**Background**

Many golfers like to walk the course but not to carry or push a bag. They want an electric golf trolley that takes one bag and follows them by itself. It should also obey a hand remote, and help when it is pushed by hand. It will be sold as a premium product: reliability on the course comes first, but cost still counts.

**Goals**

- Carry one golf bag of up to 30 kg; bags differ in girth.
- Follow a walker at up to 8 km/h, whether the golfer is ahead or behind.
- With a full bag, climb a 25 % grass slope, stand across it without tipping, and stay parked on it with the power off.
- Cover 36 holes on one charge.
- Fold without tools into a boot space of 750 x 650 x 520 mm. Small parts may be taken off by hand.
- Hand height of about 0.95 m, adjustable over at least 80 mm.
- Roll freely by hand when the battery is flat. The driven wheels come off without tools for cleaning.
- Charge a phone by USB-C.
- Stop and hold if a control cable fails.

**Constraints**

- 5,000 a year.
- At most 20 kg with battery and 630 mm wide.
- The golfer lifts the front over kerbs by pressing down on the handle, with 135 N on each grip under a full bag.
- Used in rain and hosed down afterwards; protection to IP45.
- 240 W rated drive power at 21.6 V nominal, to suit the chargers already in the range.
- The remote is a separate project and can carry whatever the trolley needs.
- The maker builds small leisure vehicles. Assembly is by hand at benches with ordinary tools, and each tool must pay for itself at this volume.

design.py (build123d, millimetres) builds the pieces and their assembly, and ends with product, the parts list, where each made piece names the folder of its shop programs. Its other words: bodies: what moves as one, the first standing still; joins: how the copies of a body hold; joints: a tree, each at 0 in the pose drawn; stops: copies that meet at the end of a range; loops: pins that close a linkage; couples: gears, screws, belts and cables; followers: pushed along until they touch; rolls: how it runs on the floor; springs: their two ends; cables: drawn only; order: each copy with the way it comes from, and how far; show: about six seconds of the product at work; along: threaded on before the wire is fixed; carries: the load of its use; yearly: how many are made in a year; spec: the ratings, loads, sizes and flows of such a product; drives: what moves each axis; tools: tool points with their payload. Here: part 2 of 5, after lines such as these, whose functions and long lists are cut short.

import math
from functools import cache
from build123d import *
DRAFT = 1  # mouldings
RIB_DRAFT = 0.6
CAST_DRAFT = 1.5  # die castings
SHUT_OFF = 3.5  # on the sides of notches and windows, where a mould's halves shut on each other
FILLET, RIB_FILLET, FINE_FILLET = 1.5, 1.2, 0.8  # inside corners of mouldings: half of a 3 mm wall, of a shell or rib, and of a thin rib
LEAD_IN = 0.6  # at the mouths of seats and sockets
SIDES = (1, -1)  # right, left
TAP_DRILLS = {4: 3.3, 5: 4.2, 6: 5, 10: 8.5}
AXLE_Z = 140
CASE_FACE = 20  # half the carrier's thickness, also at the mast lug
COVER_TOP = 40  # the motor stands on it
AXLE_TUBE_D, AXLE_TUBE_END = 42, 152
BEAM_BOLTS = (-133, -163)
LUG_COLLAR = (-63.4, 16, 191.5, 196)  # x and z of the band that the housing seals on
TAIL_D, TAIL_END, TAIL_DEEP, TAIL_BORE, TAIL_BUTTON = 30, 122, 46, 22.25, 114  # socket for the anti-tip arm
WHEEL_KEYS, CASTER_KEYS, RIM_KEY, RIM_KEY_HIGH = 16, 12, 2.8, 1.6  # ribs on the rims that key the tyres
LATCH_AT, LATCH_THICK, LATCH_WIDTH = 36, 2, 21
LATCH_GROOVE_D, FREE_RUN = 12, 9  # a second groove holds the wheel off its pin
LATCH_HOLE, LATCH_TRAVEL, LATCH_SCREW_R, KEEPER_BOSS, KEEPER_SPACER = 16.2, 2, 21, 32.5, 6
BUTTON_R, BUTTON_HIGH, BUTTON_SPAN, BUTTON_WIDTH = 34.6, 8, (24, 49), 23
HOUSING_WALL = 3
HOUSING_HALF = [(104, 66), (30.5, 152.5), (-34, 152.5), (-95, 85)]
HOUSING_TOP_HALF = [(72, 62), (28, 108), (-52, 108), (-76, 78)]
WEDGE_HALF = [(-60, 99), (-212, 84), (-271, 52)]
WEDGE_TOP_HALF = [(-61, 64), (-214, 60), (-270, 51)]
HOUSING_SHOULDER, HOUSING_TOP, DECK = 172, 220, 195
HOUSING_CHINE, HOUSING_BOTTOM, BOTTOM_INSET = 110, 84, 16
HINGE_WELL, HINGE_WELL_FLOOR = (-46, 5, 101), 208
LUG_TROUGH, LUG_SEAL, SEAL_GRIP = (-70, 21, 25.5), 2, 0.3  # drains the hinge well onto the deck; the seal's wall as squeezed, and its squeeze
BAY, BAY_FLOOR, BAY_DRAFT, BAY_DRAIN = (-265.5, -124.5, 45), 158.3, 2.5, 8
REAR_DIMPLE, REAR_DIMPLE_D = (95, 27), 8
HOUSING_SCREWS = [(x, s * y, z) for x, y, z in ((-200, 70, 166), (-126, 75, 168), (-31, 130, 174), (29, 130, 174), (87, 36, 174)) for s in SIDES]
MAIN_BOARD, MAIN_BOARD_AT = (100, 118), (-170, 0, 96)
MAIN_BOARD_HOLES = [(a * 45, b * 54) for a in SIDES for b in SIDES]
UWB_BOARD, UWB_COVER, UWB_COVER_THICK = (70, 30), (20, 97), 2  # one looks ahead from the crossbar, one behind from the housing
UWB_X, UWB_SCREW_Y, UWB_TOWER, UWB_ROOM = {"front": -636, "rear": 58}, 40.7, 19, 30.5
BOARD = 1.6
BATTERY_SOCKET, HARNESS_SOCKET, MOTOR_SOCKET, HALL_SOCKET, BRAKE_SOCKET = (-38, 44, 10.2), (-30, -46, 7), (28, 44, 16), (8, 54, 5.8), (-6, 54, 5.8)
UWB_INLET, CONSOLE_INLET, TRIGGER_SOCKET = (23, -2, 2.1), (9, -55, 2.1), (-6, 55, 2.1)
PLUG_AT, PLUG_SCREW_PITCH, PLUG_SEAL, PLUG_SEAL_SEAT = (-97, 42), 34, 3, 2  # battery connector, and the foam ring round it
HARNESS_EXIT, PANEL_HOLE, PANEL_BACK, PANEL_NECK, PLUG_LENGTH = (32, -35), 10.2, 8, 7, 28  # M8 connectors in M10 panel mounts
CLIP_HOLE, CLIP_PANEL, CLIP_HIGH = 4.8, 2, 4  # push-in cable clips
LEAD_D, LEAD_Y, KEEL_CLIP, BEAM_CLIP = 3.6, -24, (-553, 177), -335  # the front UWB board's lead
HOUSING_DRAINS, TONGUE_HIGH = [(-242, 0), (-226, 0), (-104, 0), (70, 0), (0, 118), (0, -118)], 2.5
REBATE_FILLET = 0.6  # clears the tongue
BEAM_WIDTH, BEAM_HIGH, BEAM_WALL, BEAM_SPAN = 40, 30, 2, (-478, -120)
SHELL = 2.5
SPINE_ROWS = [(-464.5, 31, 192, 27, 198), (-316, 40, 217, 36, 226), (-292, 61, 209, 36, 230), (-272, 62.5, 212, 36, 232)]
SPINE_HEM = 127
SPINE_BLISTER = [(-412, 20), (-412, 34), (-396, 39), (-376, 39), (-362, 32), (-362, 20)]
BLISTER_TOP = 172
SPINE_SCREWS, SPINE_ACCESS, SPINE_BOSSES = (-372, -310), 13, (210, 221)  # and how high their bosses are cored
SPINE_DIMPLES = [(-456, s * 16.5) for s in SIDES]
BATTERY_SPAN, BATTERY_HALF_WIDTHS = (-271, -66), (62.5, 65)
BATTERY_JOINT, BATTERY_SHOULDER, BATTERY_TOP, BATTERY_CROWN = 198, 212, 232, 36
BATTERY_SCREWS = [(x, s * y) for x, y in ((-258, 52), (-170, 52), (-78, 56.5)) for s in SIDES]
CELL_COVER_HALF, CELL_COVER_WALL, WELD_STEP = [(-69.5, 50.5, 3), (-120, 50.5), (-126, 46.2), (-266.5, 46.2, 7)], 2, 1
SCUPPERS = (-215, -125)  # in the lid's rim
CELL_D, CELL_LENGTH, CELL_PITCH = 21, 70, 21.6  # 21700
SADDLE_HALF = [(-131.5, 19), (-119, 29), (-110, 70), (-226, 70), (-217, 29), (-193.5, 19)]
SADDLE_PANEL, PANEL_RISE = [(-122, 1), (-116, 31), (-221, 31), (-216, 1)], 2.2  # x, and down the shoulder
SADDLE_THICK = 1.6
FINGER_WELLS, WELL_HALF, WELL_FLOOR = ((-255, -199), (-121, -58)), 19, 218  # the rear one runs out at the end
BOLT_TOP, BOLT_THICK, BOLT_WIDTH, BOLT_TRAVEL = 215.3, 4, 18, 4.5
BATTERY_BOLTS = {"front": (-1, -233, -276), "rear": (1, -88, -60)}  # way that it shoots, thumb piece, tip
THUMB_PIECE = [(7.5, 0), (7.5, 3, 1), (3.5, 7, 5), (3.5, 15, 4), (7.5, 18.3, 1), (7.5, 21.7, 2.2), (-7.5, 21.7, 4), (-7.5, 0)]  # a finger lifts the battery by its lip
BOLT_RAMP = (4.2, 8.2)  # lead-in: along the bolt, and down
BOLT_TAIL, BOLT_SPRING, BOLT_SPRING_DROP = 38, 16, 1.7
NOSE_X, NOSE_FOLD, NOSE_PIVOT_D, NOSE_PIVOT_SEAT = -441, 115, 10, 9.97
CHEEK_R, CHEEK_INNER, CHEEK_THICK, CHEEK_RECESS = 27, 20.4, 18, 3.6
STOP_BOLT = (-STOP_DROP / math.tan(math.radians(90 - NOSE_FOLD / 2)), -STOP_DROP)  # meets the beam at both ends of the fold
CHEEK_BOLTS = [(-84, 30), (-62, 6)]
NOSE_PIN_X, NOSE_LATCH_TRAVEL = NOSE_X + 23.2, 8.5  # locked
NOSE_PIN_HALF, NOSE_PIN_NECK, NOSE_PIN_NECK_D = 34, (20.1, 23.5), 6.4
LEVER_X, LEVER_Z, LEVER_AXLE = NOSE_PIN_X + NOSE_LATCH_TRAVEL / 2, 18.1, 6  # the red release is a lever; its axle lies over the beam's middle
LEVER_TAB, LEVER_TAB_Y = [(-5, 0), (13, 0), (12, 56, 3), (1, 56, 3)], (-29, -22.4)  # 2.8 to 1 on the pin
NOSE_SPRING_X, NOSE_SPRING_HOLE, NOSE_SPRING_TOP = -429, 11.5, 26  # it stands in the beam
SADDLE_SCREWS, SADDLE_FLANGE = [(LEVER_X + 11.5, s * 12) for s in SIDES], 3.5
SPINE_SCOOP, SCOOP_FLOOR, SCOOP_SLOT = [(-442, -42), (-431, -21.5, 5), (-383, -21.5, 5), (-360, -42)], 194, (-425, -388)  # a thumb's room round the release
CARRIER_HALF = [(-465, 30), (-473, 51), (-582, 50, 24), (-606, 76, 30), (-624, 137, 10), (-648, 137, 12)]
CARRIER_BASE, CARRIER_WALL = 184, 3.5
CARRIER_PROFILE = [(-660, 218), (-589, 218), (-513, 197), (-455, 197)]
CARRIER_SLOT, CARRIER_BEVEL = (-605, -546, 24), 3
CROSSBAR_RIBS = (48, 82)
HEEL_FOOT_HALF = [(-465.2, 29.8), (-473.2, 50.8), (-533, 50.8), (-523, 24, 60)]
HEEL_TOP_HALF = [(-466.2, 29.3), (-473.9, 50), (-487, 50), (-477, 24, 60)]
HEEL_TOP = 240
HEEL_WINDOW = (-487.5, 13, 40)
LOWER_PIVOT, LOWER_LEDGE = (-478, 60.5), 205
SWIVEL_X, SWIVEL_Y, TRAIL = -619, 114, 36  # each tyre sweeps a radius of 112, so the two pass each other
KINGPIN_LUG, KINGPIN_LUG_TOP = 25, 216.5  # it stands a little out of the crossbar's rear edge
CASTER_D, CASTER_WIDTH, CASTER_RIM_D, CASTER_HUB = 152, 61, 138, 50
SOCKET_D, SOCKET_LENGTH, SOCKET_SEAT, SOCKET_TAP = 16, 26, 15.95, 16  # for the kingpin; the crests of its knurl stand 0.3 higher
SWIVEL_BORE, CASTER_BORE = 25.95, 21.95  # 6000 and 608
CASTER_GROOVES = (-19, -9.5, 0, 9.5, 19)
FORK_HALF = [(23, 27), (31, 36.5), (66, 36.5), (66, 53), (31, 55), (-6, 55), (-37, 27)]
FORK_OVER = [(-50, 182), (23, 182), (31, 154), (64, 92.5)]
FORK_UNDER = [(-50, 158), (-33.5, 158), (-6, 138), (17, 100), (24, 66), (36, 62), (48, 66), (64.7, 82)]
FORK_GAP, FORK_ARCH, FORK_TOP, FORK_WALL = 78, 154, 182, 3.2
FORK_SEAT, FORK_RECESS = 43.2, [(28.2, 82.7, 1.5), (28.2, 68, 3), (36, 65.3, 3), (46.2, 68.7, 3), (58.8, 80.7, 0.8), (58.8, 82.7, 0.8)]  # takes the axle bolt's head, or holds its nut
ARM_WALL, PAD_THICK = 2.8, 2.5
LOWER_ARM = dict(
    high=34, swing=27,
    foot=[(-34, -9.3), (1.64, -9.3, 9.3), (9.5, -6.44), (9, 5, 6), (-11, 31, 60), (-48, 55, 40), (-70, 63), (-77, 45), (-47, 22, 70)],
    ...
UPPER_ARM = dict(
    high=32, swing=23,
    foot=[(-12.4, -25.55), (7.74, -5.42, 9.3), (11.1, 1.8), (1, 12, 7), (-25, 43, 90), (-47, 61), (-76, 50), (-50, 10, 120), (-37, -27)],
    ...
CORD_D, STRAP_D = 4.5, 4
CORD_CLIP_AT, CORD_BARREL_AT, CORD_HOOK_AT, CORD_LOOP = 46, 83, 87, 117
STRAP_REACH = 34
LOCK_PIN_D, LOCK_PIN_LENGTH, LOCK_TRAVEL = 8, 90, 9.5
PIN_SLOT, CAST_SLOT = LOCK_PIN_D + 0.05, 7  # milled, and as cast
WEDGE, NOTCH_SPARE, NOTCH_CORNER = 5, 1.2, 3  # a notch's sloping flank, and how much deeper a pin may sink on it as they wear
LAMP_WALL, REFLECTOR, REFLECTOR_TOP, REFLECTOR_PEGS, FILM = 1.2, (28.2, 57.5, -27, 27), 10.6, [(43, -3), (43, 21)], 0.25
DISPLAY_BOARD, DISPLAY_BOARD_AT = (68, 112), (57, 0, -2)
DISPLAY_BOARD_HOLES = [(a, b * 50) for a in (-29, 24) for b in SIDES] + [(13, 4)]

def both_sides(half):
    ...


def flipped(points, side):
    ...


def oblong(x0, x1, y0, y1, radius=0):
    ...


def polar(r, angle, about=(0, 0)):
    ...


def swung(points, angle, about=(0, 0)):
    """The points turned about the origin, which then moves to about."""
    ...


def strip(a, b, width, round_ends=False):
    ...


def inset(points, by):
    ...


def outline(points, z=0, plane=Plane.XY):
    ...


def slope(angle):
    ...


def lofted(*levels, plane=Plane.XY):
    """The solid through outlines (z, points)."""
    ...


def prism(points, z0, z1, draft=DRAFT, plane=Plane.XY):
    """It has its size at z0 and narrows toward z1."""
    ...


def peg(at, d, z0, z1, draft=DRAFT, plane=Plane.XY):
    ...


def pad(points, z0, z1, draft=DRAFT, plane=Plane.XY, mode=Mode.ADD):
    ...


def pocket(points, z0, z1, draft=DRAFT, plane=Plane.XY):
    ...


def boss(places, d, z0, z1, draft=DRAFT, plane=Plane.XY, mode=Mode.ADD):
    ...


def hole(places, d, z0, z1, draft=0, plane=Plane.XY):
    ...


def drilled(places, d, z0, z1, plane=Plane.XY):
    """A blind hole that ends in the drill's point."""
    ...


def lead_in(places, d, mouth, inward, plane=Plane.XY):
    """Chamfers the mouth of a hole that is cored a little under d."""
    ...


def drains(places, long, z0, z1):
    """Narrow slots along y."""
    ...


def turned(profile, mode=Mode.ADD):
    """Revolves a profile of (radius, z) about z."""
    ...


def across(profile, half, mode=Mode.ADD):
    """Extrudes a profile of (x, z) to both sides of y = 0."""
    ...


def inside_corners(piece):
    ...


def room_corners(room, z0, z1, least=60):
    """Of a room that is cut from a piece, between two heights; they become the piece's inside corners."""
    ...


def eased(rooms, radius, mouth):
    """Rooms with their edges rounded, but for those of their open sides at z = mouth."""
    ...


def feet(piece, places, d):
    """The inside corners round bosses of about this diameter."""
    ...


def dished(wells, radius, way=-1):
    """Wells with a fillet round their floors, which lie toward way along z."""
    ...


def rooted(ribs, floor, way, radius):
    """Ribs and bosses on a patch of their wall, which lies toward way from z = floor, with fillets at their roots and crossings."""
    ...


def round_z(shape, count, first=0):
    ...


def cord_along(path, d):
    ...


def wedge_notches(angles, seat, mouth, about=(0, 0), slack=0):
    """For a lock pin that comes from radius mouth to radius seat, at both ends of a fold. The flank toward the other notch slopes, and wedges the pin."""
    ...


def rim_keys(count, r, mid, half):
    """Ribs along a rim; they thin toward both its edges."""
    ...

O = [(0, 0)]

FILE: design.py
LATCH_OFFSET = LATCH_HOLE / 2 - LATCH_GROOVE_D / 2
LATCH_TANG, LATCH_TIP, LATCH_HEEL = 12, BUTTON_R + BUTTON_HIGH - 2.2, -10.5
LATCH_EDGE = both_sides([(LATCH_TIP, LATCH_TANG / 2 + 1, 0.6), (BUTTON_R, LATCH_TANG / 2 - 1, 0.3), (BUTTON_R, LATCH_WIDTH / 2, 0.3), (LATCH_HEEL, LATCH_WIDTH / 2, 3)])
KEEPER_SLOT = ((LATCH_SCREW_R - 0.3, 0), (LATCH_SCREW_R + LATCH_TRAVEL + 0.3, 0), 6.3)
PLATE_IN_BUTTON = Plane((LATCH_AT, 0, -BUTTON_R), (0, 0, 1), (1, 0, 0)).location


def make_latch_plate():
    """Its dovetail holds the button; the keeper's spacer stands in its slot."""
    with BuildPart() as plate:
        pad(LATCH_EDGE, 0, LATCH_THICK, 0)
        pocket(strip(*KEEPER_SLOT, True), 0, LATCH_THICK, 0)
        hole([(LATCH_OFFSET, 0)], LATCH_HOLE, 0, LATCH_THICK)
    return plate.part


def button_blank():
    """x runs along the axle, z away from the hub."""
    face = both_sides([(BUTTON_SPAN[1], BUTTON_WIDTH / 2 - 2.8, 3), (BUTTON_SPAN[0], BUTTON_WIDTH / 2, 3)])
    with BuildPart() as button:
        add(lofted((0, face), (BUTTON_HIGH - 1, inset(face, 0.15)), (BUTTON_HIGH, inset(face, 1.1))))
        pocket(oblong(BUTTON_SPAN[0] + 2.2, LATCH_AT - 2, -8.2, 8.2, 1.5), 0, LATCH_TIP - BUTTON_R)
        pocket(oblong(LATCH_AT + LATCH_THICK + 2, BUTTON_SPAN[1] - 2, -6, 6, 1.5), 0, LATCH_TIP - BUTTON_R)
    return button.part


def make_release_button():
    with BuildPart() as button:
        add(button_blank())
        add(make_latch_plate().moved(PLATE_IN_BUTTON), mode=Mode.SUBTRACT)
    return button.part


# ---- Housing

HOUSING_RIMS = [both_sides(HOUSING_HALF), both_sides(WEDGE_HALF)]


def housing_skin(top, wall=0):
    """The upper or lower half's outside, or the room at a depth of wall inside it."""
    rims, solids = HOUSING_RIMS, []
    roofs = [(HOUSING_TOP, both_sides(HOUSING_TOP_HALF)), (DECK, both_sides(WEDGE_TOP_HALF))] if top else [(HOUSING_BOTTOM, inset(rim, BOTTOM_INSET)) for rim in rims]
    way, knee = (1, HOUSING_SHOULDER) if top else (-1, HOUSING_CHINE)
    for rim, (z, roof) in zip(rims, roofs):
        solids.append(lofted((AXLE_Z, inset(rim, wall)), (knee - way * 0.4 * wall, inset(rim, wall + 0.6)), (z - way * wall, inset(roof, wall * (0.75 if top else 0.5)))))
    return solids


def housing_wells(wall=0):
    """The battery's seat and bay, the hollow under the lower hinge, and the trough from it to the seat."""
    seat = oblong(-300, BATTERY_SPAN[1] + 1.5, -67, 67, 3)
    bay, well = oblong(*BAY[:2], -BAY[2], BAY[2], 6), oblong(*HINGE_WELL[:2], -HINGE_WELL[2], HINGE_WELL[2], 8)
    trough = oblong(*LUG_TROUGH[:2], -LUG_TROUGH[2], LUG_TROUGH[2], 3)
    return [*(prism(inset(floor, -wall), DECK - wall, HOUSING_TOP + 1, -DRAFT) for floor in (seat, trough)),
            prism(inset(bay, -wall), BAY_FLOOR - wall, DECK + 1, -BAY_DRAFT), prism(inset(well, -wall), HINGE_WELL_FLOOR - wall, HOUSING_TOP + 1, -3)]


AXLE_COLLAR_D = AXLE_TUBE_D - 2 * slope(DRAFT) * (HOUSING_HALF[1][1] - HOUSING_WALL - 0.6 - COVER_TOP)
PLUG_SCREWS = [(PLUG_AT[0] + s * PLUG_SCREW_PITCH / 2, PLUG_AT[1]) for s in SIDES]
PLUG_WINDOW = oblong(PLUG_AT[0] - 11.2, PLUG_AT[0] + 11.2, PLUG_AT[1] - 5.2, PLUG_AT[1] + 5.2, 1)
PLUG_SEAL_EDGES = (inset(PLUG_WINDOW, -PLUG_SEAL), inset(PLUG_WINDOW, 0.2))
LUG_SLOT = inset(oblong(*LUG_COLLAR[:2], -CASE_FACE, CASE_FACE, 0.5), -LUG_SEAL)
UWB_FEET = {"front": CARRIER_BASE, "rear": HOUSING_TOP - HOUSING_WALL - UWB_ROOM}


def uwb_bosses(end):
    """They hang from the roof over a UWB board."""
    places, foot = [(UWB_X[end], s * UWB_SCREW_Y) for s in SIDES], UWB_FEET[end]
    boss(places, 6, foot + UWB_TOWER, foot + UWB_ROOM + 1, -DRAFT)
    hole(places, 2.5, foot + UWB_TOWER, foot + UWB_ROOM, RIB_DRAFT)


def housing_notches():
    """The halves close on both axle tubes, the anti-tip socket, the beam and the lead beside it."""
    half, high = BEAM_WIDTH / 2 + 0.1, BEAM_HIGH / 2
    side = [(half, AXLE_Z + high), (half + high * slope(3), AXLE_Z), (half, AXLE_Z - high)]  # at SHUT_OFF a 1 mm wire would pass the beam
    return [*(peg((0, AXLE_Z), AXLE_COLLAR_D, s * 140, s * 160, 0, Plane.XZ) for s in SIDES), peg((0, AXLE_Z), TAIL_D, 95, 110, 0, Plane.YZ),
            peg((LEAD_Y, AXLE_Z), LEAD_D, -280, -255, 0, Plane.YZ), prism([*side, *((-y, z) for y, z in reversed(side))], -280, -255, 0, Plane.YZ)]


def housing_tongue(play=0):
    """It stands on the inner half of the lower rim, but not at the notches; with play, it gives the upper rim's rebate."""
    rims, top = HOUSING_RIMS, AXLE_Z + TONGUE_HIGH + 2 * play
    with BuildPart() as tongue:
        pad([inset(rim, HOUSING_WALL / 2 + 0.1 - play) for rim in rims], AXLE_Z, top, 3)
        pocket([inset(rim, HOUSING_WALL + 5 * play) for rim in rims], AXLE_Z, top, -DRAFT)
        gap = 23 - 3 * play
        pocket([oblong(-gap, gap, -170, 170), oblong(-280, 110, -gap - 5, gap)], AXLE_Z, top, -3)
    return tongue.part


@cache
def make_upper_housing():
    seat, trough, bay, well = housing_wells(HOUSING_WALL)
    with BuildPart() as housing:
        add(housing_skin(True))
        add(dished(housing_wells(), FILLET), mode=Mode.SUBTRACT)
        with BuildPart(mode=Mode.SUBTRACT):
            add(eased(housing_skin(True, HOUSING_WALL), FILLET, AXLE_Z))
            add([rooted([bay], DECK - HOUSING_WALL, 1, FILLET), rooted([seat, trough, well], HOUSING_TOP - HOUSING_WALL, 1, FILLET)], mode=Mode.SUBTRACT)
            add([peg((x, y), 8.6, z, HOUSING_TOP, -DRAFT) for x, y, z in HOUSING_SCREWS], mode=Mode.SUBTRACT)
            hole(PLUG_SCREWS, 6.5, DECK - 11, DECK, -DRAFT)
            pocket(inset(PLUG_WINDOW, -PLUG_SEAL - 2), DECK - PLUG_SEAL_SEAT - SHELL, DECK, -DRAFT)
        fillet(feet(housing, HOUSING_SCREWS, 8.6), RIB_FILLET)
        add([peg((x, y), 3.5, z, z + 15, RIB_DRAFT) for x, y, z in HOUSING_SCREWS], mode=Mode.SUBTRACT)
        hole(PLUG_SCREWS, 2.4, DECK - 11, DECK - 3)
        uwb_bosses("rear")
        mouth = (DECK - BAY_FLOOR) * slope(BAY_DRAFT) + LEAD_IN
        pocket(inset(oblong(*BAY[:2], -BAY[2], BAY[2], 6), -mouth), DECK, DECK - 2 * LEAD_IN, 45)  # leads the battery in, and clears its fillet
        pocket(LUG_SLOT, DECK - HOUSING_WALL, DECK + 1, -DRAFT)
        pocket(PLUG_WINDOW, DECK - PLUG_SEAL_SEAT - SHELL, DECK, -DRAFT)
        pocket(inset(PLUG_SEAL_EDGES[0], -0.1), DECK - PLUG_SEAL_SEAT, DECK, -DRAFT)
        pocket(oblong(-280, BAY[0] + 1, -BAY_DRAIN / 2, BAY_DRAIN / 2), BAY_FLOOR, DECK + 1, -DRAFT)
        hole([HARNESS_EXIT], PANEL_HOLE, HOUSING_TOP - HOUSING_WALL, HOUSING_TOP)
        run, rise = HOUSING_HALF[0][0] - 0.6 - HOUSING_TOP_HALF[0][0], HOUSING_TOP - HOUSING_SHOULDER
        back = Plane((REAR_DIMPLE[0], 0, HOUSING_TOP - (REAR_DIMPLE[0] - HOUSING_TOP_HALF[0][0]) * rise / run), (0, 1, 0), (rise, 0, run))
        hole([(s * REAR_DIMPLE[1], 0) for s in SIDES], REAR_DIMPLE_D + 0.8, 0.2, -0.8, 62, back)
        add(dished(housing_tongue(0.2).solids(), REBATE_FILLET, 1), mode=Mode.SUBTRACT)
        add(housing_notches(), mode=Mode.SUBTRACT)
    return housing.part


def make_lug_seal():
    """It lines the housing's slot, and grips the carrier's collar."""
    (x0, x1), lean = LUG_COLLAR[:2], CASE_FACE * slope(CAST_DRAFT)
    collar = [(x1, 0), (x1 - lean, CASE_FACE), (x0 + lean, CASE_FACE), (x0, 0), (x0 + lean, -CASE_FACE), (x1 - lean, -CASE_FACE)]
    with BuildPart() as seal:
        pad(LUG_SLOT, DECK - HOUSING_WALL, DECK, -DRAFT)
        pad(oblong(x0 + 2, x1 + LUG_SEAL, -CASE_FACE - LUG_SEAL - 1.5, CASE_FACE + LUG_SEAL + 1.5, 2), DECK, DECK + 1)
        pocket(inset(collar, SEAL_GRIP), DECK - HOUSING_WALL, DECK + 1, 0)
    return seal.part


def make_plug_seal():
    with BuildPart() as seal:
        pad(PLUG_SEAL_EDGES[0], 0, PLUG_SEAL, 0)
        pocket(PLUG_SEAL_EDGES[1], 0, PLUG_SEAL, 0)
    return seal.part


def make_uwb_cover():
    """The board stands on it in two grooves, and looks toward +x."""
    (long, wide), towers, groove = UWB_COVER, [(0, s * UWB_SCREW_Y) for s in SIDES], BOARD / 2 + 0.05
    lead = BOARD / 2 + UWB_INLET[2]
    with BuildPart() as cover:
        pad(oblong(-long / 2, long / 2, -wide / 2, wide / 2, 3), 0, -UWB_COVER_THICK)
        boss(towers, 11, 0, UWB_TOWER)
        pad([flipped(oblong(*sorted((a * groove, a * (groove + 1.6))), UWB_BOARD[0] / 2 - 3, UWB_SCREW_Y - 3.5), s) for a in SIDES for s in SIDES], 0, 12, RIB_DRAFT)
        hole(towers, 7, -UWB_COVER_THICK, UWB_TOWER - SHELL, DRAFT)
        hole(towers, 3.2, UWB_TOWER - SHELL, UWB_TOWER)
        pocket(strip((lead, UWB_INLET[0]), (long, UWB_INLET[0]), LEAD_D + 0.2, True), 0, -UWB_COVER_THICK, -DRAFT)
    return cover.part


MAIN_BOARD_SCREWS = [(MAIN_BOARD_AT[0] + x, y) for x, y in MAIN_BOARD_HOLES]


@cache
def make_lower_housing():
    floor = HOUSING_BOTTOM + HOUSING_WALL
    with BuildPart() as housing:
        add(housing_skin(False))
        with BuildPart(mode=Mode.SUBTRACT):
            add(eased(housing_skin(False, HOUSING_WALL), FILLET, AXLE_Z))
            ribs = [oblong(x - 1, x + 1, -110, 110) for x in (-234, -113)] + [oblong(-60, 95, y - 1, y + 1) for y in (-100, 100)]
            add(rooted([prism(rib, HOUSING_BOTTOM, floor + 6) for rib in ribs], floor, -1, FINE_FILLET), mode=Mode.SUBTRACT)
            add([peg((x, y), 14, AXLE_Z, HOUSING_BOTTOM, -RIB_DRAFT) for x, y, z in HOUSING_SCREWS], mode=Mode.SUBTRACT)
        fillet(feet(housing, HOUSING_SCREWS, 14), FINE_FILLET)
        add([peg((x, y), 14, AXLE_Z, z + 1, RIB_DRAFT) for x, y, z in HOUSING_SCREWS])  # screw towers
        add([peg((x, y), 8.8, z - 3, HOUSING_BOTTOM, -RIB_DRAFT) for x, y, z in HOUSING_SCREWS], mode=Mode.SUBTRACT)
        add([peg((x, y), 8.9, z, z + 1, -10) for x, y, z in HOUSING_SCREWS], mode=Mode.SUBTRACT)
        add([peg((x, y), 4.6, z - 3, z, 0) for x, y, z in HOUSING_SCREWS], mode=Mode.SUBTRACT)
        boss(MAIN_BOARD_SCREWS, 6.2, MAIN_BOARD_AT[2], floor - 1, -DRAFT)
        hole(MAIN_BOARD_SCREWS, 2.5, MAIN_BOARD_AT[2], floor, RIB_DRAFT)
        drains(HOUSING_DRAINS, 9, HOUSING_BOTTOM, floor)
        add(housing_tongue())
        add(housing_notches(), mode=Mode.SUBTRACT)
    return housing.part


# ---- Spine

CHEEK_OUTER = CHEEK_INNER + CHEEK_THICK
# in its top or its floor: places and diameter
BEAM_HOLES = [(1, [(x, 0) for x in SPINE_SCREWS], 6.6), (-1, [(x, 0) for x in SPINE_SCREWS], SPINE_ACCESS),
              (1, [(NOSE_SPRING_X, 0)], NOSE_SPRING_HOLE), (-1, [(NOSE_SPRING_X, 0)], 3.3), (1, SADDLE_SCREWS, 3.3)]


def make_spine_beam():
    section = oblong(-BEAM_WIDTH / 2, BEAM_WIDTH / 2, -BEAM_HIGH / 2, BEAM_HIGH / 2)
    with BuildPart() as beam:
        pad(section, *BEAM_SPAN, 0, Plane.YZ)
        pocket(inset(section, BEAM_WALL), *BEAM_SPAN, 0, Plane.YZ)
        for places, d in ((BEAM_BOLTS, 6.6), ([NOSE_X], NOSE_PIVOT_SEAT)):
            hole([(x, 0) for x in places], d, -BEAM_WIDTH, BEAM_WIDTH, plane=Plane.XZ)
        pocket(strip((NOSE_PIN_X - NOTCH_SPARE, 0), (NOSE_PIN_X + NOSE_LATCH_TRAVEL, 0), PIN_SLOT, True), -BEAM_WIDTH, BEAM_WIDTH, 0, Plane.XZ)
        for side, places, d in BEAM_HOLES:
            hole(places, d, 0, side * BEAM_HIGH)
        hole([(BEAM_CLIP, 0)], CLIP_HOLE, 0, BEAM_WIDTH, plane=Plane.XZ)
    return beam.part


def make_beam_plug():
    head = oblong(-BEAM_WIDTH / 2, BEAM_WIDTH / 2, -BEAM_HIGH / 2, BEAM_HIGH / 2, 1)
    with BuildPart() as plug:
        pad(head, 0, 2, 15)
        pad(inset(head, BEAM_WALL + 0.8), 0, -13, 0)
        for z in (-3, -7, -11):
            pad(inset(head, BEAM_WALL), z, z - 1, 0)
        pocket(inset(head, BEAM_WALL + 2.3), 0, -13, 0)
    return plug.part


def spine_skin(wall=0):
    levels = []
    for k, (x, half, shoulder, crown, top) in enumerate(SPINE_ROWS):
        lean, thick = (shoulder - SPINE_HEM) * slope(DRAFT), wall * (1.25 if k in (1, 2) else 1)
        side = [(half - thick, SPINE_HEM), (half - lean - thick, shoulder - 0.45 * wall), (crown - 0.45 * wall, top - wall, wall)]
        levels.append((x, [*side, *((-p[0], *p[1:]) for p in reversed(side))]))
    ends = oblong(SPINE_ROWS[0][0] + wall, SPINE_ROWS[-1][0] - wall, -80, 80)
    return lofted(*levels, plane=Plane.YZ) & prism(ends, SPINE_HEM, BATTERY_TOP + 1, RIB_DRAFT)


def spine_scoop(wall=0):
    return prism(inset(SPINE_SCOOP, -wall), SCOOP_FLOOR - wall, BATTERY_TOP, -DRAFT)


CHEEK_CUT = [(-480, SPINE_HEM), (NOSE_X + 46, SPINE_HEM), (NOSE_X + CHEEK_R + 2, 146), (NOSE_X + CHEEK_R + 1, 161, 12), (-455, 173), (-480, 186)]


def spine_notches():
    """In front for the cheeks and the lock pin; behind for the beam with its lead, and the catch for the battery's bolt."""
    beam_top, catch = AXLE_Z + BEAM_HIGH / 2, BOLT_WIDTH / 2 + 0.5
    return [prism(CHEEK_CUT, -50, 50, 0, Plane.XZ),
            prism(oblong(-420, NOSE_PIN_X + NOSE_LATCH_TRAVEL + LOCK_PIN_D / 2 + 0.9, -50, 50), AXLE_Z + LOCK_PIN_D / 2 + 1, SPINE_HEM, -SHUT_OFF),
            prism(oblong(-278, -260, LEAD_Y - LEAD_D + 0.5, BEAM_WIDTH / 2 + 0.2), beam_top, SPINE_HEM, -SHUT_OFF),
            prism(oblong(-278, -260, -catch, catch), BOLT_TOP + 0.2, beam_top, -SHUT_OFF)]

@cache
def make_spine_cover():
    blisters = [flipped(SPINE_BLISTER, s) for s in SIDES]
    beam_top, screws = AXLE_Z + BEAM_HIGH / 2, [(x, 0) for x in SPINE_SCREWS]
    with BuildPart() as cover:
        add(spine_skin())
        pad(blisters, SPINE_HEM, BLISTER_TOP)
        add(spine_scoop(), mode=Mode.SUBTRACT)
        with BuildPart(mode=Mode.SUBTRACT) as room:
            add(spine_skin(SHELL))
            add(spine_scoop(SHELL), mode=Mode.SUBTRACT)
            fillet(room_corners(room, SPINE_HEM, BATTERY_TOP, 45), RIB_FILLET)
            add(eased([prism(inset(b, SHELL), SPINE_HEM, BLISTER_TOP - SHELL) for b in blisters], RIB_FILLET, SPINE_HEM))
            hole(screws, 12.6, beam_top, BATTERY_TOP, -0.5)
        fillet(feet(cover, screws, 12.6), RIB_FILLET)
        add([peg(at, 5.3, beam_top, top, 0.5) for at, top in zip(screws, SPINE_BOSSES)], mode=Mode.SUBTRACT)
        add(spine_notches(), mode=Mode.SUBTRACT)
        pocket(oblong(*SCOOP_SLOT, LEVER_TAB_Y[0], LEVER_TAB_Y[1], 0.5), SCOOP_FLOOR - SHELL, SCOOP_FLOOR, -DRAFT)  # the red release stands in it
        pocket([oblong(x - 5, x + 5, y - 7, y + 7, 3) for x, y in SPINE_DIMPLES], 190, 205, -DRAFT)
    return cover.part


LEVER_SWING = math.degrees(math.atan2(NOSE_LATCH_TRAVEL / 2, LEVER_Z))  # to each side of upright
LEVER_SEAT = [(NOSE_SPRING_X - LEVER_X + x, NOSE_SPRING_TOP - LEVER_Z) for x in (-5.5, 0, 5)]  # level when it is locked
LEVER_ARM_UNDER = [*swung(LEVER_SEAT[::2], LEVER_SWING), (-7.5, 0)]


def make_nose_latch():
    """About its axle, upright. A fork on each side takes a neck of the lock pin, and the spring pushes its arm up."""
    inner, outer, fork, r = NOSE_PIN_NECK[0] + 0.2, NOSE_PIN_NECK[1] - 0.1, NOSE_PIN_NECK_D / 2 + 0.05, LEVER_AXLE / 2
    forks, (tip, tip_z), (peg_x, peg_z) = [flipped(oblong(-7, 7, inner, outer), s) for s in SIDES], LEVER_ARM_UNDER[0], swung(LEVER_SEAT, LEVER_SWING)[1]
    with BuildPart() as latch:
        pad(oblong(LEVER_TAB[0][0], LEVER_TAB[1][0] + 1, *LEVER_TAB_Y), 0, LEVER_TAB[2][1] + 1)
        across(LEVER_TAB, 40, Mode.INTERSECT)
        with BuildPart():
            pad(oblong(tip, 2, -4.5, 4.5), 0, 11)
            across([*LEVER_ARM_UNDER, (2, 0), (0, r), (-9, 10, 3), (tip, tip_z + 4)], 10, Mode.INTERSECT)
        boss([(peg_x, 0)], 6, peg_z + 1.5, peg_z - 3, 18)
        boss(O, LEVER_AXLE, -outer + 1, outer - 1, 0, Plane.XZ)
        pad(forks, 0, 6)
        pad(forks, 0, -LEVER_Z - 4.5, RIB_DRAFT)
        pocket(oblong(-fork, fork, -30, 30), fork + 0.5 - LEVER_Z, -LEVER_Z - 5, -RIB_DRAFT)
    return latch.part


LATCH_SADDLE_HALF, LATCH_SADDLE_WINDOW = BEAM_WIDTH / 2 - 0.1, oblong(-10, LEVER_AXLE / 2 + 1.1, -5, 5)


def make_latch_saddle():
    """Holds the lever's axle down on the beam; z = 0 is the beam's top."""
    half, r, high = LATCH_SADDLE_HALF, LEVER_AXLE / 2 + 0.1, LEVER_Z - BEAM_HIGH / 2
    with BuildPart() as saddle:
        pad(oblong(r + 0.5, SADDLE_SCREWS[0][0] - LEVER_X + 6, -half, half, 2), 0, SADDLE_FLANGE)
        with BuildPart():
            pad(oblong(-r - 3.5, r + 3.5, -half, half), 0, high + r + 3, SHUT_OFF)
            across(oblong(-r - 3.2, r + 3.2, -20, high + r + 2.8, r + 3), 30, Mode.INTERSECT)
        across([(-r - 0.05, 0), (-r, high + r, r - 0.05), (r, high + r, r - 0.05), (r + 0.05, 0)], 30, Mode.SUBTRACT)
        pocket(LATCH_SADDLE_WINDOW, 0, 12, -SHUT_OFF)
        hole([(x - LEVER_X, y) for x, y in SADDLE_SCREWS], 4.5, 0, SADDLE_FLANGE, -DRAFT)
    return saddle.part


NOSE_PIN_END = [(LOCK_PIN_D / 2, NOSE_PIN_HALF - 0.8), (LOCK_PIN_D / 2 - 0.4, NOSE_PIN_HALF)]


def make_nose_lock_pin():
    with BuildPart() as pin:
        turned([(0, 0), (LOCK_PIN_D / 2, 0), *NOSE_PIN_END, (0, NOSE_PIN_HALF)])
        turned(oblong(NOSE_PIN_NECK_D / 2, LOCK_PIN_D, *NOSE_PIN_NECK), Mode.SUBTRACT)
        mirror(about=Plane.XY)
    return pin.part


# ---- Battery


def battery_rim(by=0):
    (x0, x1), (front, rear) = BATTERY_SPAN, BATTERY_HALF_WIDTHS
    return inset(both_sides([(x1, rear), (x0, front)]), by)


def battery_skin(wall=0, foot=BATTERY_JOINT):
    x0, x1 = BATTERY_SPAN
    crown = oblong(x0 + 0.7 + wall, x1 - 0.7 - wall, -BATTERY_CROWN + 0.33 * wall, BATTERY_CROWN - 0.33 * wall)
    return lofted((foot, battery_rim(wall)), (BATTERY_SHOULDER - 0.5 * wall, battery_rim(wall + 0.3)), (BATTERY_TOP - wall, [*crown[2:], *crown[:2]]))


def finger_wells(wall=0):
    return [lofted((WELL_FLOOR - wall, oblong(x0 + a - wall, x1 - b + wall, -WELL_HALF + 5 - wall, WELL_HALF - 5 + wall, 2 + wall)),
                   (BATTERY_TOP + 0.5, oblong(x0 - 1.2 * wall, x1 + 1.2 * wall, -WELL_HALF - wall, WELL_HALF + wall, 4 + wall)))
            for (x0, x1), (a, b) in zip(FINGER_WELLS, ((1, 12), (12, 1)))]


def bolt_spring_seat(end):
    way, thumb, _ = BATTERY_BOLTS[end]
    return thumb - way * (BOLT_TAIL + BOLT_SPRING)


def bolt_notches():
    half = BOLT_WIDTH / 2 + 0.3
    return [prism(oblong(*sorted((tip, tip - way * 10)), -half, half), BOLT_TOP + 0.2, BATTERY_JOINT, -SHUT_OFF) for way, _, tip in BATTERY_BOLTS.values()]


@cache
def make_battery_lid():
    under, half = BOLT_TOP - BOLT_THICK, BOLT_WIDTH / 2 + 0.3
    with BuildPart() as lid:
        add(battery_skin())
        add(dished(finger_wells(), RIB_FILLET), mode=Mode.SUBTRACT)
        with BuildPart(mode=Mode.SUBTRACT) as room:
            add(battery_skin(SHELL))
            add(finger_wells(SHELL), mode=Mode.SUBTRACT)
            fillet(room_corners(room, BATTERY_JOINT, BATTERY_TOP, 45), RIB_FILLET)
            hole(BATTERY_SCREWS, 7, BATTERY_JOINT + 5, BATTERY_TOP, -DRAFT)
            for end, (way, _, _) in BATTERY_BOLTS.items():  # a seat and two cheeks for each spring
                seat, reach = bolt_spring_seat(end), BOLT_SPRING - BOLT_TRAVEL - 1
                ribs = [oblong(*sorted((seat, seat - way * 1.8)), -4.2, 4.2), *(flipped(oblong(*sorted((seat - way, seat + way * reach)), 2.8, 4.2), s) for s in SIDES)]
                add(rooted([prism(rib, under, BATTERY_TOP, -RIB_DRAFT) for rib in ribs], BATTERY_TOP - SHELL, 1, FINE_FILLET), mode=Mode.SUBTRACT)
        fillet(feet(lid, BATTERY_SCREWS, 7), FINE_FILLET)
        hole(BATTERY_SCREWS, 2.5, BATTERY_JOINT + 5, BATTERY_JOINT + 16, RIB_DRAFT)
        for way, thumb, _ in BATTERY_BOLTS.values():
            pocket(oblong(*sorted((thumb + way * 7.5, thumb - way * (7.5 + BOLT_TRAVEL))), -half, half, 0.3), BOLT_TOP, BATTERY_TOP, -DRAFT)
        add(bolt_notches(), mode=Mode.SUBTRACT)
        _, thumb, tip = BATTERY_BOLTS["rear"]
        pocket(oblong(thumb, tip, 2.5 - half, half - 2.5), BOLT_TOP, BATTERY_TOP, -DRAFT)  # the rear bolt lies open between two lips
        pocket([oblong(x - 5, x + 5, -70, 70) for x in SCUPPERS], BATTERY_JOINT, BATTERY_JOINT + 2, 5)
    return lid.part


def make_battery_bolt(end):
    """It shoots toward +x, from the middle of its thumb piece; y is up, from the top of the bar."""
    way, thumb, tip = BATTERY_BOLTS[end]
    reach, half, (along, down), land = way * (tip - thumb), BOLT_WIDTH / 2, BOLT_RAMP, 0.8
    heel = reach - along - land
    with BuildPart() as bolt:
        pad([(-BOLT_TAIL, 0), (-BOLT_TAIL, -BOLT_THICK), (heel, -BOLT_THICK), (heel, -land - down), (heel + land, -land - down), (reach, -land), (reach, 0), *THUMB_PIECE], 0, half, RIB_DRAFT)
        pocket([(-5.3, -0.6, 1), (5.3, -0.6, 1), (5.3, 2, 1), (1.3, 6, 4), (1.3, 15.8, 3), (5.8, 19.6, 0.7), (-5.3, 19.6, 1.8)], half, 1.2)
        mirror(about=Plane.XY)
        boss([(-BOLT_SPRING_DROP, 0)], 3, -BOLT_TAIL + 0.5, -BOLT_TAIL - 4, 0, Plane.YZ)  # carries the spring
    return bolt.part


def make_battery_saddle():
    with BuildPart() as saddle:
        add(battery_skin(-SADDLE_THICK, BATTERY_SHOULDER - 3))
        pad(both_sides(SADDLE_HALF), BATTERY_SHOULDER - 3, BATTERY_TOP + 5, mode=Mode.INTERSECT)
        for s in SIDES:  # raised side panels
            shoulder = Plane((0, s * BATTERY_CROWN, BATTERY_TOP), (1, 0, 0), (0, s * (BATTERY_TOP - BATTERY_SHOULDER), sum(BATTERY_HALF_WIDTHS) / 2 - BATTERY_CROWN))
            add(lofted((0.8, flipped(SADDLE_PANEL, s)), (SADDLE_THICK + PANEL_RISE, flipped(inset(SADDLE_PANEL, 4.5), s)), plane=shoulder))
        add(battery_skin(), mode=Mode.SUBTRACT)
    return saddle.part


TRAY_FLOOR = BAY_FLOOR + SHELL
SOCKET_EARS = BATTERY_JOINT + 6.5
CELL_COVER, CELL_COVER_SPAN = both_sides(CELL_COVER_HALF), (BATTERY_JOINT - WELD_STEP, BOLT_TOP - BOLT_THICK - 0.2)


@cache
def make_battery_tray():
    tub = oblong(BAY[0] + 0.4, BAY[1] - 0.4, -BAY[2] + 0.4, BAY[2] - 0.4, 5.6)
    with BuildPart() as tray:
        pad(battery_rim(), BATTERY_JOINT, DECK)
        add(dished([prism(tub, BAY_FLOOR, DECK, -BAY_DRAFT)], FILLET))
        fillet(inside_corners(tray), FINE_FILLET)
        add(dished([prism(inset(tub, SHELL - 0.1), TRAY_FLOOR, BATTERY_JOINT, -BAY_DRAFT)], RIB_FILLET), mode=Mode.SUBTRACT)
        pocket(inset(CELL_COVER, -0.15), CELL_COVER_SPAN[0], BATTERY_JOINT, -DRAFT)  # locates the cell cover for welding
        boss(BATTERY_SCREWS, 10.6, BATTERY_JOINT, BATTERY_JOINT + 5)
        hole(BATTERY_SCREWS, 6.6, DECK, BATTERY_JOINT + 2.5, DRAFT)
        hole(BATTERY_SCREWS, 3.2, BATTERY_JOINT, BATTERY_JOINT + 5)
        boss(PLUG_SCREWS, 6.5, CELL_COVER_SPAN[0], SOCKET_EARS)
        hole(PLUG_SCREWS, 2.4, SOCKET_EARS, DECK + 1.7)
        pocket(PLUG_WINDOW, DECK, BATTERY_JOINT, -DRAFT)
    return tray.part


def make_cell_cover():
    """Welded to the tray, it seals the cells and their wires in; the bolts slide on its roof, and rain runs off it."""
    foot, top = CELL_COVER_SPAN
    with BuildPart() as cover:
        pad(CELL_COVER, foot, top)
        add(dished([prism(inset(CELL_COVER, CELL_COVER_WALL), foot, top - CELL_COVER_WALL)], FINE_FILLET, 1), mode=Mode.SUBTRACT)
    return cover.part


PROTECTION_BOARD = (BAY[0] + 34, BAY[1] - 7, TRAY_FLOOR + 15, TRAY_FLOOR + 45)


def make_cell_pack():
    """Two layers of six cells between two holders, with the protection board on one of them."""
    middle, long = (BAY[0] + BAY[1]) / 2, 3 * CELL_PITCH + 1
    with BuildPart() as pack:
        boss([(middle + (k - 2.5) * CELL_PITCH, TRAY_FLOOR + 1 + (layer + 0.5) * CELL_PITCH) for k in range(6) for layer in (0, 1)],
             CELL_D, -CELL_LENGTH / 2, CELL_LENGTH / 2, 0, Plane.XZ)
        for s in SIDES:
            pad(oblong(middle - long, middle + long, TRAY_FLOOR, TRAY_FLOOR + 2 * CELL_PITCH + 2, 3), s * 28, s * 37, 0, Plane.XZ)
        pad(oblong(*PROTECTION_BOARD), 37, 41, 0, Plane.XZ)
    return pack.part


def connector_half(z0, z1, ears):
    pad(oblong(-11, 11, -5, 5, 1), z0, z1, 0)
    pad(strip((-PLUG_SCREW_PITCH / 2, 0), (PLUG_SCREW_PITCH / 2, 0), 8, True), *ears, 0)
    hole([(s * PLUG_SCREW_PITCH / 2, 0) for s in SIDES], 3.2, *ears)


BLADES = [oblong(x - 0.5, x + 0.5, -3, 3) for x in (-7, 0, 7)]


def make_battery_plug():
    with BuildPart() as plug:
        connector_half(DECK - 13, DECK - 0.2, (DECK - 13, DECK - 11))
        pad(BLADES, DECK - 1, DECK + 8, 0)
    return plug.part


def make_battery_socket():
    with BuildPart() as socket:
        connector_half(DECK + 0.2, SOCKET_EARS + 2, (SOCKET_EARS, SOCKET_EARS + 2))
        pocket(BLADES, DECK, DECK + 8.5, 0)
    return socket.part


def make_board(size, holes=(), pegs=()):
    with BuildPart() as board:
        pad(oblong(-size[0] / 2, size[0] / 2, -size[1] / 2, size[1] / 2), 0, BOARD, 0)
        for places, d in ((holes, 3.2), (pegs, 3)):
            if places:
                hole(places, d, 0, BOARD)
    return board.part


def make_main_board():
    return make_board(MAIN_BOARD, MAIN_BOARD_HOLES, [(MOTOR_SOCKET[0] + a * 8.02, s * (MOTOR_SOCKET[1] - 3.18)) for a in SIDES for s in SIDES])  # Mega-Fit pegs


def make_uwb_board():
    return make_board(UWB_BOARD)


def make_display_board():
    return make_board(DISPLAY_BOARD, DISPLAY_BOARD_HOLES, [(u - DISPLAY_BOARD_AT[0], v) for u, v in REFLECTOR_PEGS])


# ---- Front carrier and casters

NOSE_PIVOT_SUNK, STOP_BOLT_SUNK = 4.8, 6.8
STOP_HALF = CHEEK_INNER + STOP_BOLT_SUNK
NOSE_PIVOT_HALF, NOSE_PIVOT_TAP = CHEEK_OUTER - NOSE_PIVOT_SUNK + 0.2, 13


def nose_pivot_profile():
    return [(NOSE_PIVOT_D / 2, 0), (NOSE_PIVOT_D / 2, NOSE_PIVOT_HALF - 1), (NOSE_PIVOT_D / 2 - 0.4, NOSE_PIVOT_HALF)]


def make_nose_pivot():
    return make_pivot(nose_pivot_profile(), 6, NOSE_PIVOT_TAP)


def make_nose_cheek():
    """About the front pivot; y is up. Its rim has a notch for the lock pin when open and one when folded; the pin wedges the stop against the beam."""
    half, web = CHEEK_THICK / 2, 1.75
    arm = [(0, 22), (-45, 37), (-91, 37, 6.5), (-91, 26, 8), (-66, -2, 8), polar(9.2, 230, STOP_BOLT), (STOP_BOLT[0] + 4, STOP_BOLT[1] - 3), (-8, -18)]
    catches = wedge_notches((0, -NOSE_FOLD), NOSE_PIN_X - NOSE_X, CHEEK_R + 6, slack=0.4)
    with BuildPart() as cheek:
        pad(arm, 0, half)
        boss(O, 2 * CHEEK_R, 0, half)
        boss([STOP_BOLT], 19.8, 0, half)
        with BuildPart(mode=Mode.SUBTRACT):
            add(dished([prism(inset(arm, 3.5), half, web), peg((0, 0), 2 * CHEEK_R - 7, half, web)], FINE_FILLET))
            pocket([oblong(-100, CHEEK_BOLTS[0][0], 19, 45), oblong(-100, CHEEK_BOLTS[0][0] + 4, CHEEK_BOLTS[0][1], 45)], 0, half + 1)
            eyes = [peg(at, d, 0, half + 1, 0) for at, d in (((0, 0), 19), (STOP_BOLT, 19.8), *((at, 13.5) for at in CHEEK_BOLTS))]
            ribs = [inset(catch, -4) for catch in catches] + [strip((0, 0), at, 3) for at in (STOP_BOLT, (-40, 36))] + [strip(CHEEK_BOLTS[1], at, 3) for at in ((0, 0), (-45, 38))]
            for rib in eyes + [prism(rib, 0, half + 1) for rib in ribs]:
                add(rooted([rib], web, -1, FINE_FILLET), mode=Mode.SUBTRACT)
        with BuildPart(mode=Mode.SUBTRACT):  # room for the latch's forks
            boss(O, 2 * CHEEK_R + 2, half - CHEEK_RECESS, half, -3)
            hole(O, 19.4, 0, half + 1)
            pocket([(0, 0), polar(50, 55), (-50, 41), polar(50, 222)], half - CHEEK_RECESS, half, 3)
        pocket(catches, 0, half, -DRAFT)
        hole(O, NOSE_PIVOT_D + 0.2, 0, half)
        hole(O, 13.2, half, half - NOSE_PIVOT_SUNK, DRAFT)
        hole([STOP_BOLT], 8.1, 0, half)
        pocket(swung(hexagon(13.25), 0, STOP_BOLT), half - STOP_BOLT_SUNK, half, -DRAFT)  # holds the nut; inside, it seats the stop's spacer
        hole(CHEEK_BOLTS, 6.3, 0, half, -RIB_DRAFT)
        mirror(about=Plane.XY)
    return cheek.part


def carrier_skin(wall=0):
    """The crossbar with its tongue, the heel that the bag leans on, and a ledge for each arm."""
    top = [(x, z - wall) for x, z in CARRIER_PROFILE]
    edge, crest = both_sides(CARRIER_HALF), CARRIER_PROFILE[0][1]
    bevelled = lofted((CARRIER_BASE, inset(edge, wall)), (crest - CARRIER_BEVEL - 0.4 * wall, inset(edge, wall + 0.55)), (crest + 1 - wall, inset(edge, 0.4 * wall + CARRIER_BEVEL + 1.55)))
    plate = bevelled & prism([*top, (top[-1][0], 170), (top[0][0], 170)], -150, 150, 0, Plane.XZ)
    heel = lofted((CARRIER_BASE, inset(both_sides(HEEL_FOOT_HALF), wall)), (HEEL_TOP - wall, inset(both_sides(HEEL_TOP_HALF), wall)))
    ledges = [prism(inset(flipped(oblong(LOWER_PIVOT[0] - 13, LOWER_PIVOT[0] + 10.5, 36, LOWER_PIVOT[1] + 10.5, 10), s), wall), CARRIER_BASE, LOWER_LEDGE - wall) for s in SIDES]
    return [plate, heel, *ledges]


CARRIER_BOLTS = [(NOSE_X + x, AXLE_Z + z) for x, z in CHEEK_BOLTS]
KINGPINS = [(SWIVEL_X, s * SWIVEL_Y) for s in SIDES]
KEEL = [(-580, CARRIER_BASE), (-536, 160), (-511, 136), (-495, 136), (-495, 225), (-580, 225)]


KEEL_CLIP_SEAT = CHEEK_INNER - 3.8 + CLIP_PANEL


def keel_clip_seat():
    return peg(KEEL_CLIP, 10, KEEL_CLIP_SEAT, CHEEK_INNER + 1, -DRAFT, Plane.XZ) + peg(KEEL_CLIP, CLIP_HOLE, KEEL_CLIP_SEAT - CLIP_PANEL - 1, CHEEK_INNER, 0, Plane.XZ)


def slot_bevel():
    """Round the slot's edge; it follows the slope of the tongue."""
    (x0, x1, wide), (_, (knee, crest), (low, foot), _) = CARRIER_SLOT, CARRIER_PROFILE
    fall = math.degrees(math.atan2(crest - foot, low - knee))
    funnel = lambda a, b: prism(strip((a, 0), (b, 0), wide + 0.2, True), -CARRIER_BEVEL, 2, -45)
    return [funnel(x0 - knee, 0).moved(Pos(knee, 0, crest)), funnel(0, (x1 - knee) / math.cos(math.radians(fall)) + 0.8).moved(Pos(knee, 0, crest) * Rot(0, fall, 0))]


@cache
def front_carrier_moulding():
    x0, x1, wide = CARRIER_SLOT
    x, long, broad = HEEL_WINDOW
    slot, window = strip((x0, 0), (x1, 0), wide, True), oblong(x - long / 2, x + long / 2, -broad / 2, broad / 2, long / 2)
    face, back = CHEEK_INNER, UWB_X["front"] + UWB_COVER[0] / 2
    ribs = [oblong(back, -495, s * (face - 1.9) - 1.9, s * (face - 1.9) + 1.9) for s in SIDES] + [oblong(back - 1.2, back + 1.2, -110, 110)]
    inner, outer = CROSSBAR_RIBS
    ribs += [oblong(x - 1.2, x + 1.2, -60, 60) for x in (-575, -532, -498)] + [oblong(-650, end, s * y - 1.2, s * y + 1.2) for end, y in ((back, inner), (-592, outer)) for s in SIDES]
    braces = [(KINGPINS[0], (-647, outer + 3)), ((back, inner), (-611, outer)), ((back, inner), (-588, 57))]  # they keep the crossbar from twisting at a kerb
    ribs += [flipped(strip(a, b, 2.4), s) for a, b in braces for s in SIDES]
    with BuildPart() as carrier:
        add(carrier_skin())
        boss(KINGPINS, KINGPIN_LUG, CARRIER_BASE, KINGPIN_LUG_TOP)
        with BuildPart(mode=Mode.SUBTRACT):
            for room in carrier_skin(CARRIER_WALL):
                with BuildPart() as cells:
                    add(room)
                    hole(KINGPINS, SOCKET_D + 7, CARRIER_BASE, HEEL_TOP, -RIB_DRAFT)
                    pocket(ribs, CARRIER_BASE, HEEL_TOP, -RIB_DRAFT)
                    fillet(room_corners(cells, CARRIER_BASE, HEEL_TOP), FINE_FILLET)
            pocket(inset(slot, -3), CARRIER_BASE + 6, HEEL_TOP, -DRAFT)
        with BuildPart() as keels:  # they take the cheeks' bolts
            pad([oblong(-580, -495, s * (face - 1.9) - 1.9, s * (face - 1.9) + 1.9) for s in SIDES] + [oblong(x - 1.2, x + 1.2, -face + 1, face - 1) for x in (-532, -498)],
                CARRIER_BASE, 130, RIB_DRAFT)
            fillet(inside_corners(keels), FINE_FILLET)
            across(KEEL, 30, Mode.INTERSECT)
        pocket([slot, window], CARRIER_BASE - 1, HEEL_TOP + 1, -RIB_DRAFT)
        add(slot_bevel(), mode=Mode.SUBTRACT)
        uwb_bosses("front")
        hole(KINGPINS, SOCKET_D - 0.6, CARRIER_BASE, KINGPIN_LUG_TOP - 2, RIB_DRAFT)
        lead_in(KINGPINS, SOCKET_SEAT, CARRIER_BASE, 1)
        add(keel_clip_seat(), mode=Mode.SUBTRACT)
        hole(flipped([LOWER_PIVOT], 1) + flipped([LOWER_PIVOT], -1), 5.2, CARRIER_BASE, LOWER_LEDGE)
        hole(CARRIER_BOLTS, 6.4, -face - 1, face + 1, plane=Plane.XZ)
    return carrier.part


def make_front_carrier():
    with BuildPart() as carrier:
        add(front_carrier_moulding())
        drilled(KINGPINS, SOCKET_SEAT, CARRIER_BASE, CARRIER_BASE + SOCKET_LENGTH - 0.4)
    return carrier.part


def socket_profile():
    """Radius and z above the carrier's base: a land for the bearing's inner ring, the flange and the knurled shank."""
    foot, r = FORK_TOP - CARRIER_BASE, SOCKET_D / 2
    return [(7.2, foot), (7.2, foot + 0.5), (9.5, foot + 0.5), (9.5, 0), (r, 0), (r, SOCKET_LENGTH - 2), (r - 0.7, SOCKET_LENGTH - 1)]


def make_kingpin_socket():
    profile = socket_profile()
    (_, foot), (_, top) = profile[0], profile[-1]
    with BuildPart() as socket:
        turned([(TAP_DRILLS[10] / 2, foot), *profile, (TAP_DRILLS[10] / 2, top)])
        hole(O, 10, foot, foot + SOCKET_TAP)
    return socket.part


def fork_skin(wall=0):
    plan = both_sides(FORK_HALF[:2] + FORK_HALF[4:] if wall else FORK_HALF)
    shoulder = [(27 - 0.45 * wall, FORK_TOP - wall), (58 - 1.3 * wall, 146)]
    front = [*shoulder, (58 - 1.3 * wall, 50), (-58 + 1.3 * wall, 50), *((-y, z) for y, z in reversed(shoulder))]
    side = [*((x - wall, z - 0.8 * wall) for x, z in FORK_OVER), *([(FORK_OVER[-1][0], 50), (FORK_OVER[0][0], 50)] if wall else reversed(FORK_UNDER))]
    return prism(inset(plan, wall), 55, 185, RIB_DRAFT) & prism(front, -60, 80, 0, Plane.YZ) & prism(side, -70, 70, 0, Plane.XZ)


def fork_tunnel():
    half = [(FORK_GAP / 2 + (CASTER_D / 2 + 6 - z) * slope(RIB_DRAFT), z) for z in (50, FORK_ARCH)]
    return prism([*half, *((-y, z) for y, z in reversed(half))], -50, 80, 0, Plane.YZ)


@cache
def caster_fork_moulding():
    """About the swivel's foot on the ground; the wheel trails on +x."""
    axle = [(TRAIL, CASTER_D / 2)]
    with BuildPart() as fork:
        add(fork_skin())
        with BuildPart(mode=Mode.SUBTRACT) as room:
            add(fork_skin(FORK_WALL))
            ribs = [prism(rib, FORK_ARCH + 2, FORK_TOP, -RIB_DRAFT) for rib in (oblong(-1.2, 1.2, -60, 60), oblong(-40, 25, -1.2, 1.2))]
            add(ribs, mode=Mode.SUBTRACT)
            fillet(room_corners(room, CASTER_D / 2, FORK_TOP, 40), RIB_FILLET)
            add(rooted([peg((0, 0), 32.4, FORK_ARCH, FORK_TOP, -RIB_DRAFT), *ribs], FORK_TOP - FORK_WALL, 1, RIB_FILLET), mode=Mode.SUBTRACT)
        add(fork_tunnel(), mode=Mode.SUBTRACT)
        for s in SIDES:
            wells = [prism(flipped(well, s), top, 86.2, RIB_DRAFT) for well, top in ((oblong(31.2, 46, 42, 50.8, 2), 155), (oblong(48.6, 61.5, 42.2, 50, 2), 125))]
            add(dished(wells, RIB_FILLET), mode=Mode.SUBTRACT)
            pocket(FORK_RECESS, s * FORK_SEAT, s * 60, -DRAFT, Plane.XZ)
        hole(axle, 8.1, -60, 60, plane=Plane.XZ)
        hole(O, 23.8, FORK_ARCH, FORK_TOP, RIB_DRAFT)
        for mouth, inward in ((FORK_ARCH, 1), (FORK_TOP, -1)):
            hole(O, SWIVEL_BORE - 0.5, mouth, mouth + inward * 8, DRAFT)
            lead_in(O, SWIVEL_BORE, mouth, inward)
        pad(oblong(-46, -34, -12.5, 12.5, 4), 158, 162)  # loop at the nose
        pocket([flipped(oblong(-43.2, -37.5, 1.3, 9.7, 1.5), s) for s in SIDES], 158, 162, -DRAFT)
    return fork.part


def make_caster_fork():
    with BuildPart() as fork:
        add(caster_fork_moulding())
        hole(O, SWIVEL_BORE, FORK_ARCH, FORK_ARCH + 8)
        hole(O, SWIVEL_BORE, FORK_TOP, FORK_TOP - 8)
    return fork.part


def caster_rim():
    r, half = CASTER_RIM_D / 2, CASTER_WIDTH / 2 - 2.5
    return [(r - 3.6, 0), (r, 0), (r - 1, half), (r - 3.2, half)]


def caster_keys():
    return rim_keys(CASTER_KEYS, CASTER_RIM_D / 2, 0, CASTER_WIDTH / 2 - 12)


@cache
def caster_wheel_moulding():
    hub, r = CASTER_HUB / 2, CASTER_RIM_D / 2
    with BuildPart() as wheel:
        turned(caster_rim())
        boss(O, 2 * r - 4, 0, 1.6, 0)
        boss(O, 28, 0, hub, RIB_DRAFT)
        add(round_z(prism(oblong(12, r - 2.5, -1.4, 1.4), 0, hub - 5), 6))
        fillet(inside_corners(wheel), RIB_FILLET)
        hole(O, 19.8, 0, hub, -RIB_DRAFT)
        hole(O, CASTER_BORE - 0.5, hub, hub - 7, DRAFT)
        lead_in(O, CASTER_BORE, hub, -1)
        mirror(about=Plane.XY)
        add(caster_keys())
    return wheel.part


def make_caster_wheel():
    with BuildPart() as wheel:
        add(caster_wheel_moulding())
        for s in SIDES:
            hole(O, CASTER_BORE, s * CASTER_HUB / 2, s * (CASTER_HUB / 2 - 7))
    return wheel.part


def caster_tyre_blank():
    r, half, lip = CASTER_D / 2, CASTER_WIDTH / 2, CASTER_RIM_D / 2 - 2.4
    with BuildPart() as tyre:
        turned([(lip, -half), (r - 3.2, -half, 4), (r + 0.55, 0, 70), (r - 3.2, half, 4), (lip, half), (lip - 0.3, 0)])
        for z in CASTER_GROOVES:
            tread = r + 0.55 - 3.75 * max(abs(z), 4.3) / half
            turned([(tread - 0.3, z), (tread + 1, z - 2), (tread + 1, z + 2)], Mode.SUBTRACT)
    return tyre.part


def make_caster_tyre():
    with BuildPart() as tyre:
        add(caster_tyre_blank())
        for s in SIDES:
            turned(flipped(caster_rim(), s), Mode.SUBTRACT)
        add(caster_keys(), mode=Mode.SUBTRACT)
    return tyre.part


# ---- Cradle arms and their cords


def arm_skin(arm, side, wall=0):
    """wall < 0 gives the skin of the pad."""
    top = arm["high"] - max(wall, 0)
    return lofted((0, flipped(inset(arm["foot"], wall), side)), (top, flipped(inset(arm["top"], wall), side)))


def cord_frame(arm, side):
    """x runs out along the cord, y across its two strands."""
    (x, y, z), heading, _ = arm["cord"]
    return Location((x, side * y, z), (0, 0, side * heading)) * Rot(90 * (arm is LOWER_ARM), 0, 0)


def cord_holes(arm, side, reach=8):
    d, back = (STRAP_D, -10) if arm is LOWER_ARM else (CORD_D, -6)
    return [peg((s * arm["cord"][2] / 2, 0), d + 0.3, back, reach + 8, 0, Plane.YZ).moved(cord_frame(arm, side)) for s in SIDES]


def make_cradle_arm(arm, side):
    with BuildPart() as part:
        add(arm_skin(arm, side))
        with BuildPart(mode=Mode.SUBTRACT) as room:
            add(arm_skin(arm, side, ARM_WALL))
            fillet(room_corners(room, 0, arm["high"]), FINE_FILLET)
            hole(O, 15, 0, arm["high"], -RIB_DRAFT)
        hole(O, 9.8, 4, arm["high"], -RIB_DRAFT)
        hole(O, 5.2, 0, 4)
        add(cord_holes(arm, side), mode=Mode.SUBTRACT)
    return part.part


def pad_blank(arm, side):
    top = arm["high"] - 3
    with BuildPart() as blank:
        add(arm_skin(arm, side, -PAD_THICK))
        pad(flipped(arm["pad"], side), 0, top, mode=Mode.INTERSECT)
        with BuildPart():
            add(arm_skin(arm, side, -PAD_THICK - 0.9))
            pad([flipped(swung(oblong(-5, 5, -1, 1), turn, (x, y)), side) for x, y, turn in arm["ribs"]], 0, top - 1, RIB_DRAFT, mode=Mode.INTERSECT)
    return blank.part


def make_arm_pad(arm, side):
    with BuildPart() as part:
        add(pad_blank(arm, side))
        add(arm_skin(arm, side), mode=Mode.SUBTRACT)
    return part.part


def loop_path(x0, x1, width):
    return outline(strip((x0, 0), (x1, 0), width, True)).outer_wire()

def make_loop_cord():
    with BuildPart() as cord:
        cord_along(loop_path(-5.5, CORD_LOOP - 4, UPPER_ARM["cord"][2]), CORD_D)
    return cord.part


def make_hook_cord():
    half, end = UPPER_ARM["cord"][2] / 2, CORD_HOOK_AT
    with BuildPart() as cord:
        cord_along(Wire([Edge.make_line((end, half), (-5.5, half)), Edge.make_three_point_arc((-5.5, half), (-5.5 - half, 0), (-5.5, -half)),
                         Edge.make_line((-5.5, -half), (end, -half))]), CORD_D)
        with Locations((end, half), (end, -half)):
            Sphere(3.6)  # knots
    return cord.part


def make_strap():
    with BuildPart() as cord:
        cord_along(loop_path(-8, STRAP_REACH, LOWER_ARM["cord"][2]), STRAP_D)
    return cord.part


def make_cord_clip():
    """z runs along the cord."""
    eyes = [(s * UPPER_ARM["cord"][2] / 2, 0) for s in SIDES]
    with BuildPart() as clip:
        boss(eyes, 9, 0, 7.5)
        pad(strip(*eyes, 3), 0, 7.5)
        hole(eyes, CORD_D - 0.2, 0, 7.5, -RIB_DRAFT)
        mirror(about=Plane.XY)
    return clip.part


def make_cord_barrel():
    """z runs across the cord's strands."""
    with BuildPart() as barrel:
        turned([(4, 0), (6.6, 0), (6.4, 13.5, 1), (4.3, 13.5)])
        hole([(0, UPPER_ARM["cord"][2] / 2)], CORD_D - 0.1, -8, 8, plane=Plane.YZ)
        mirror(about=Plane.XY)
    return barrel.part
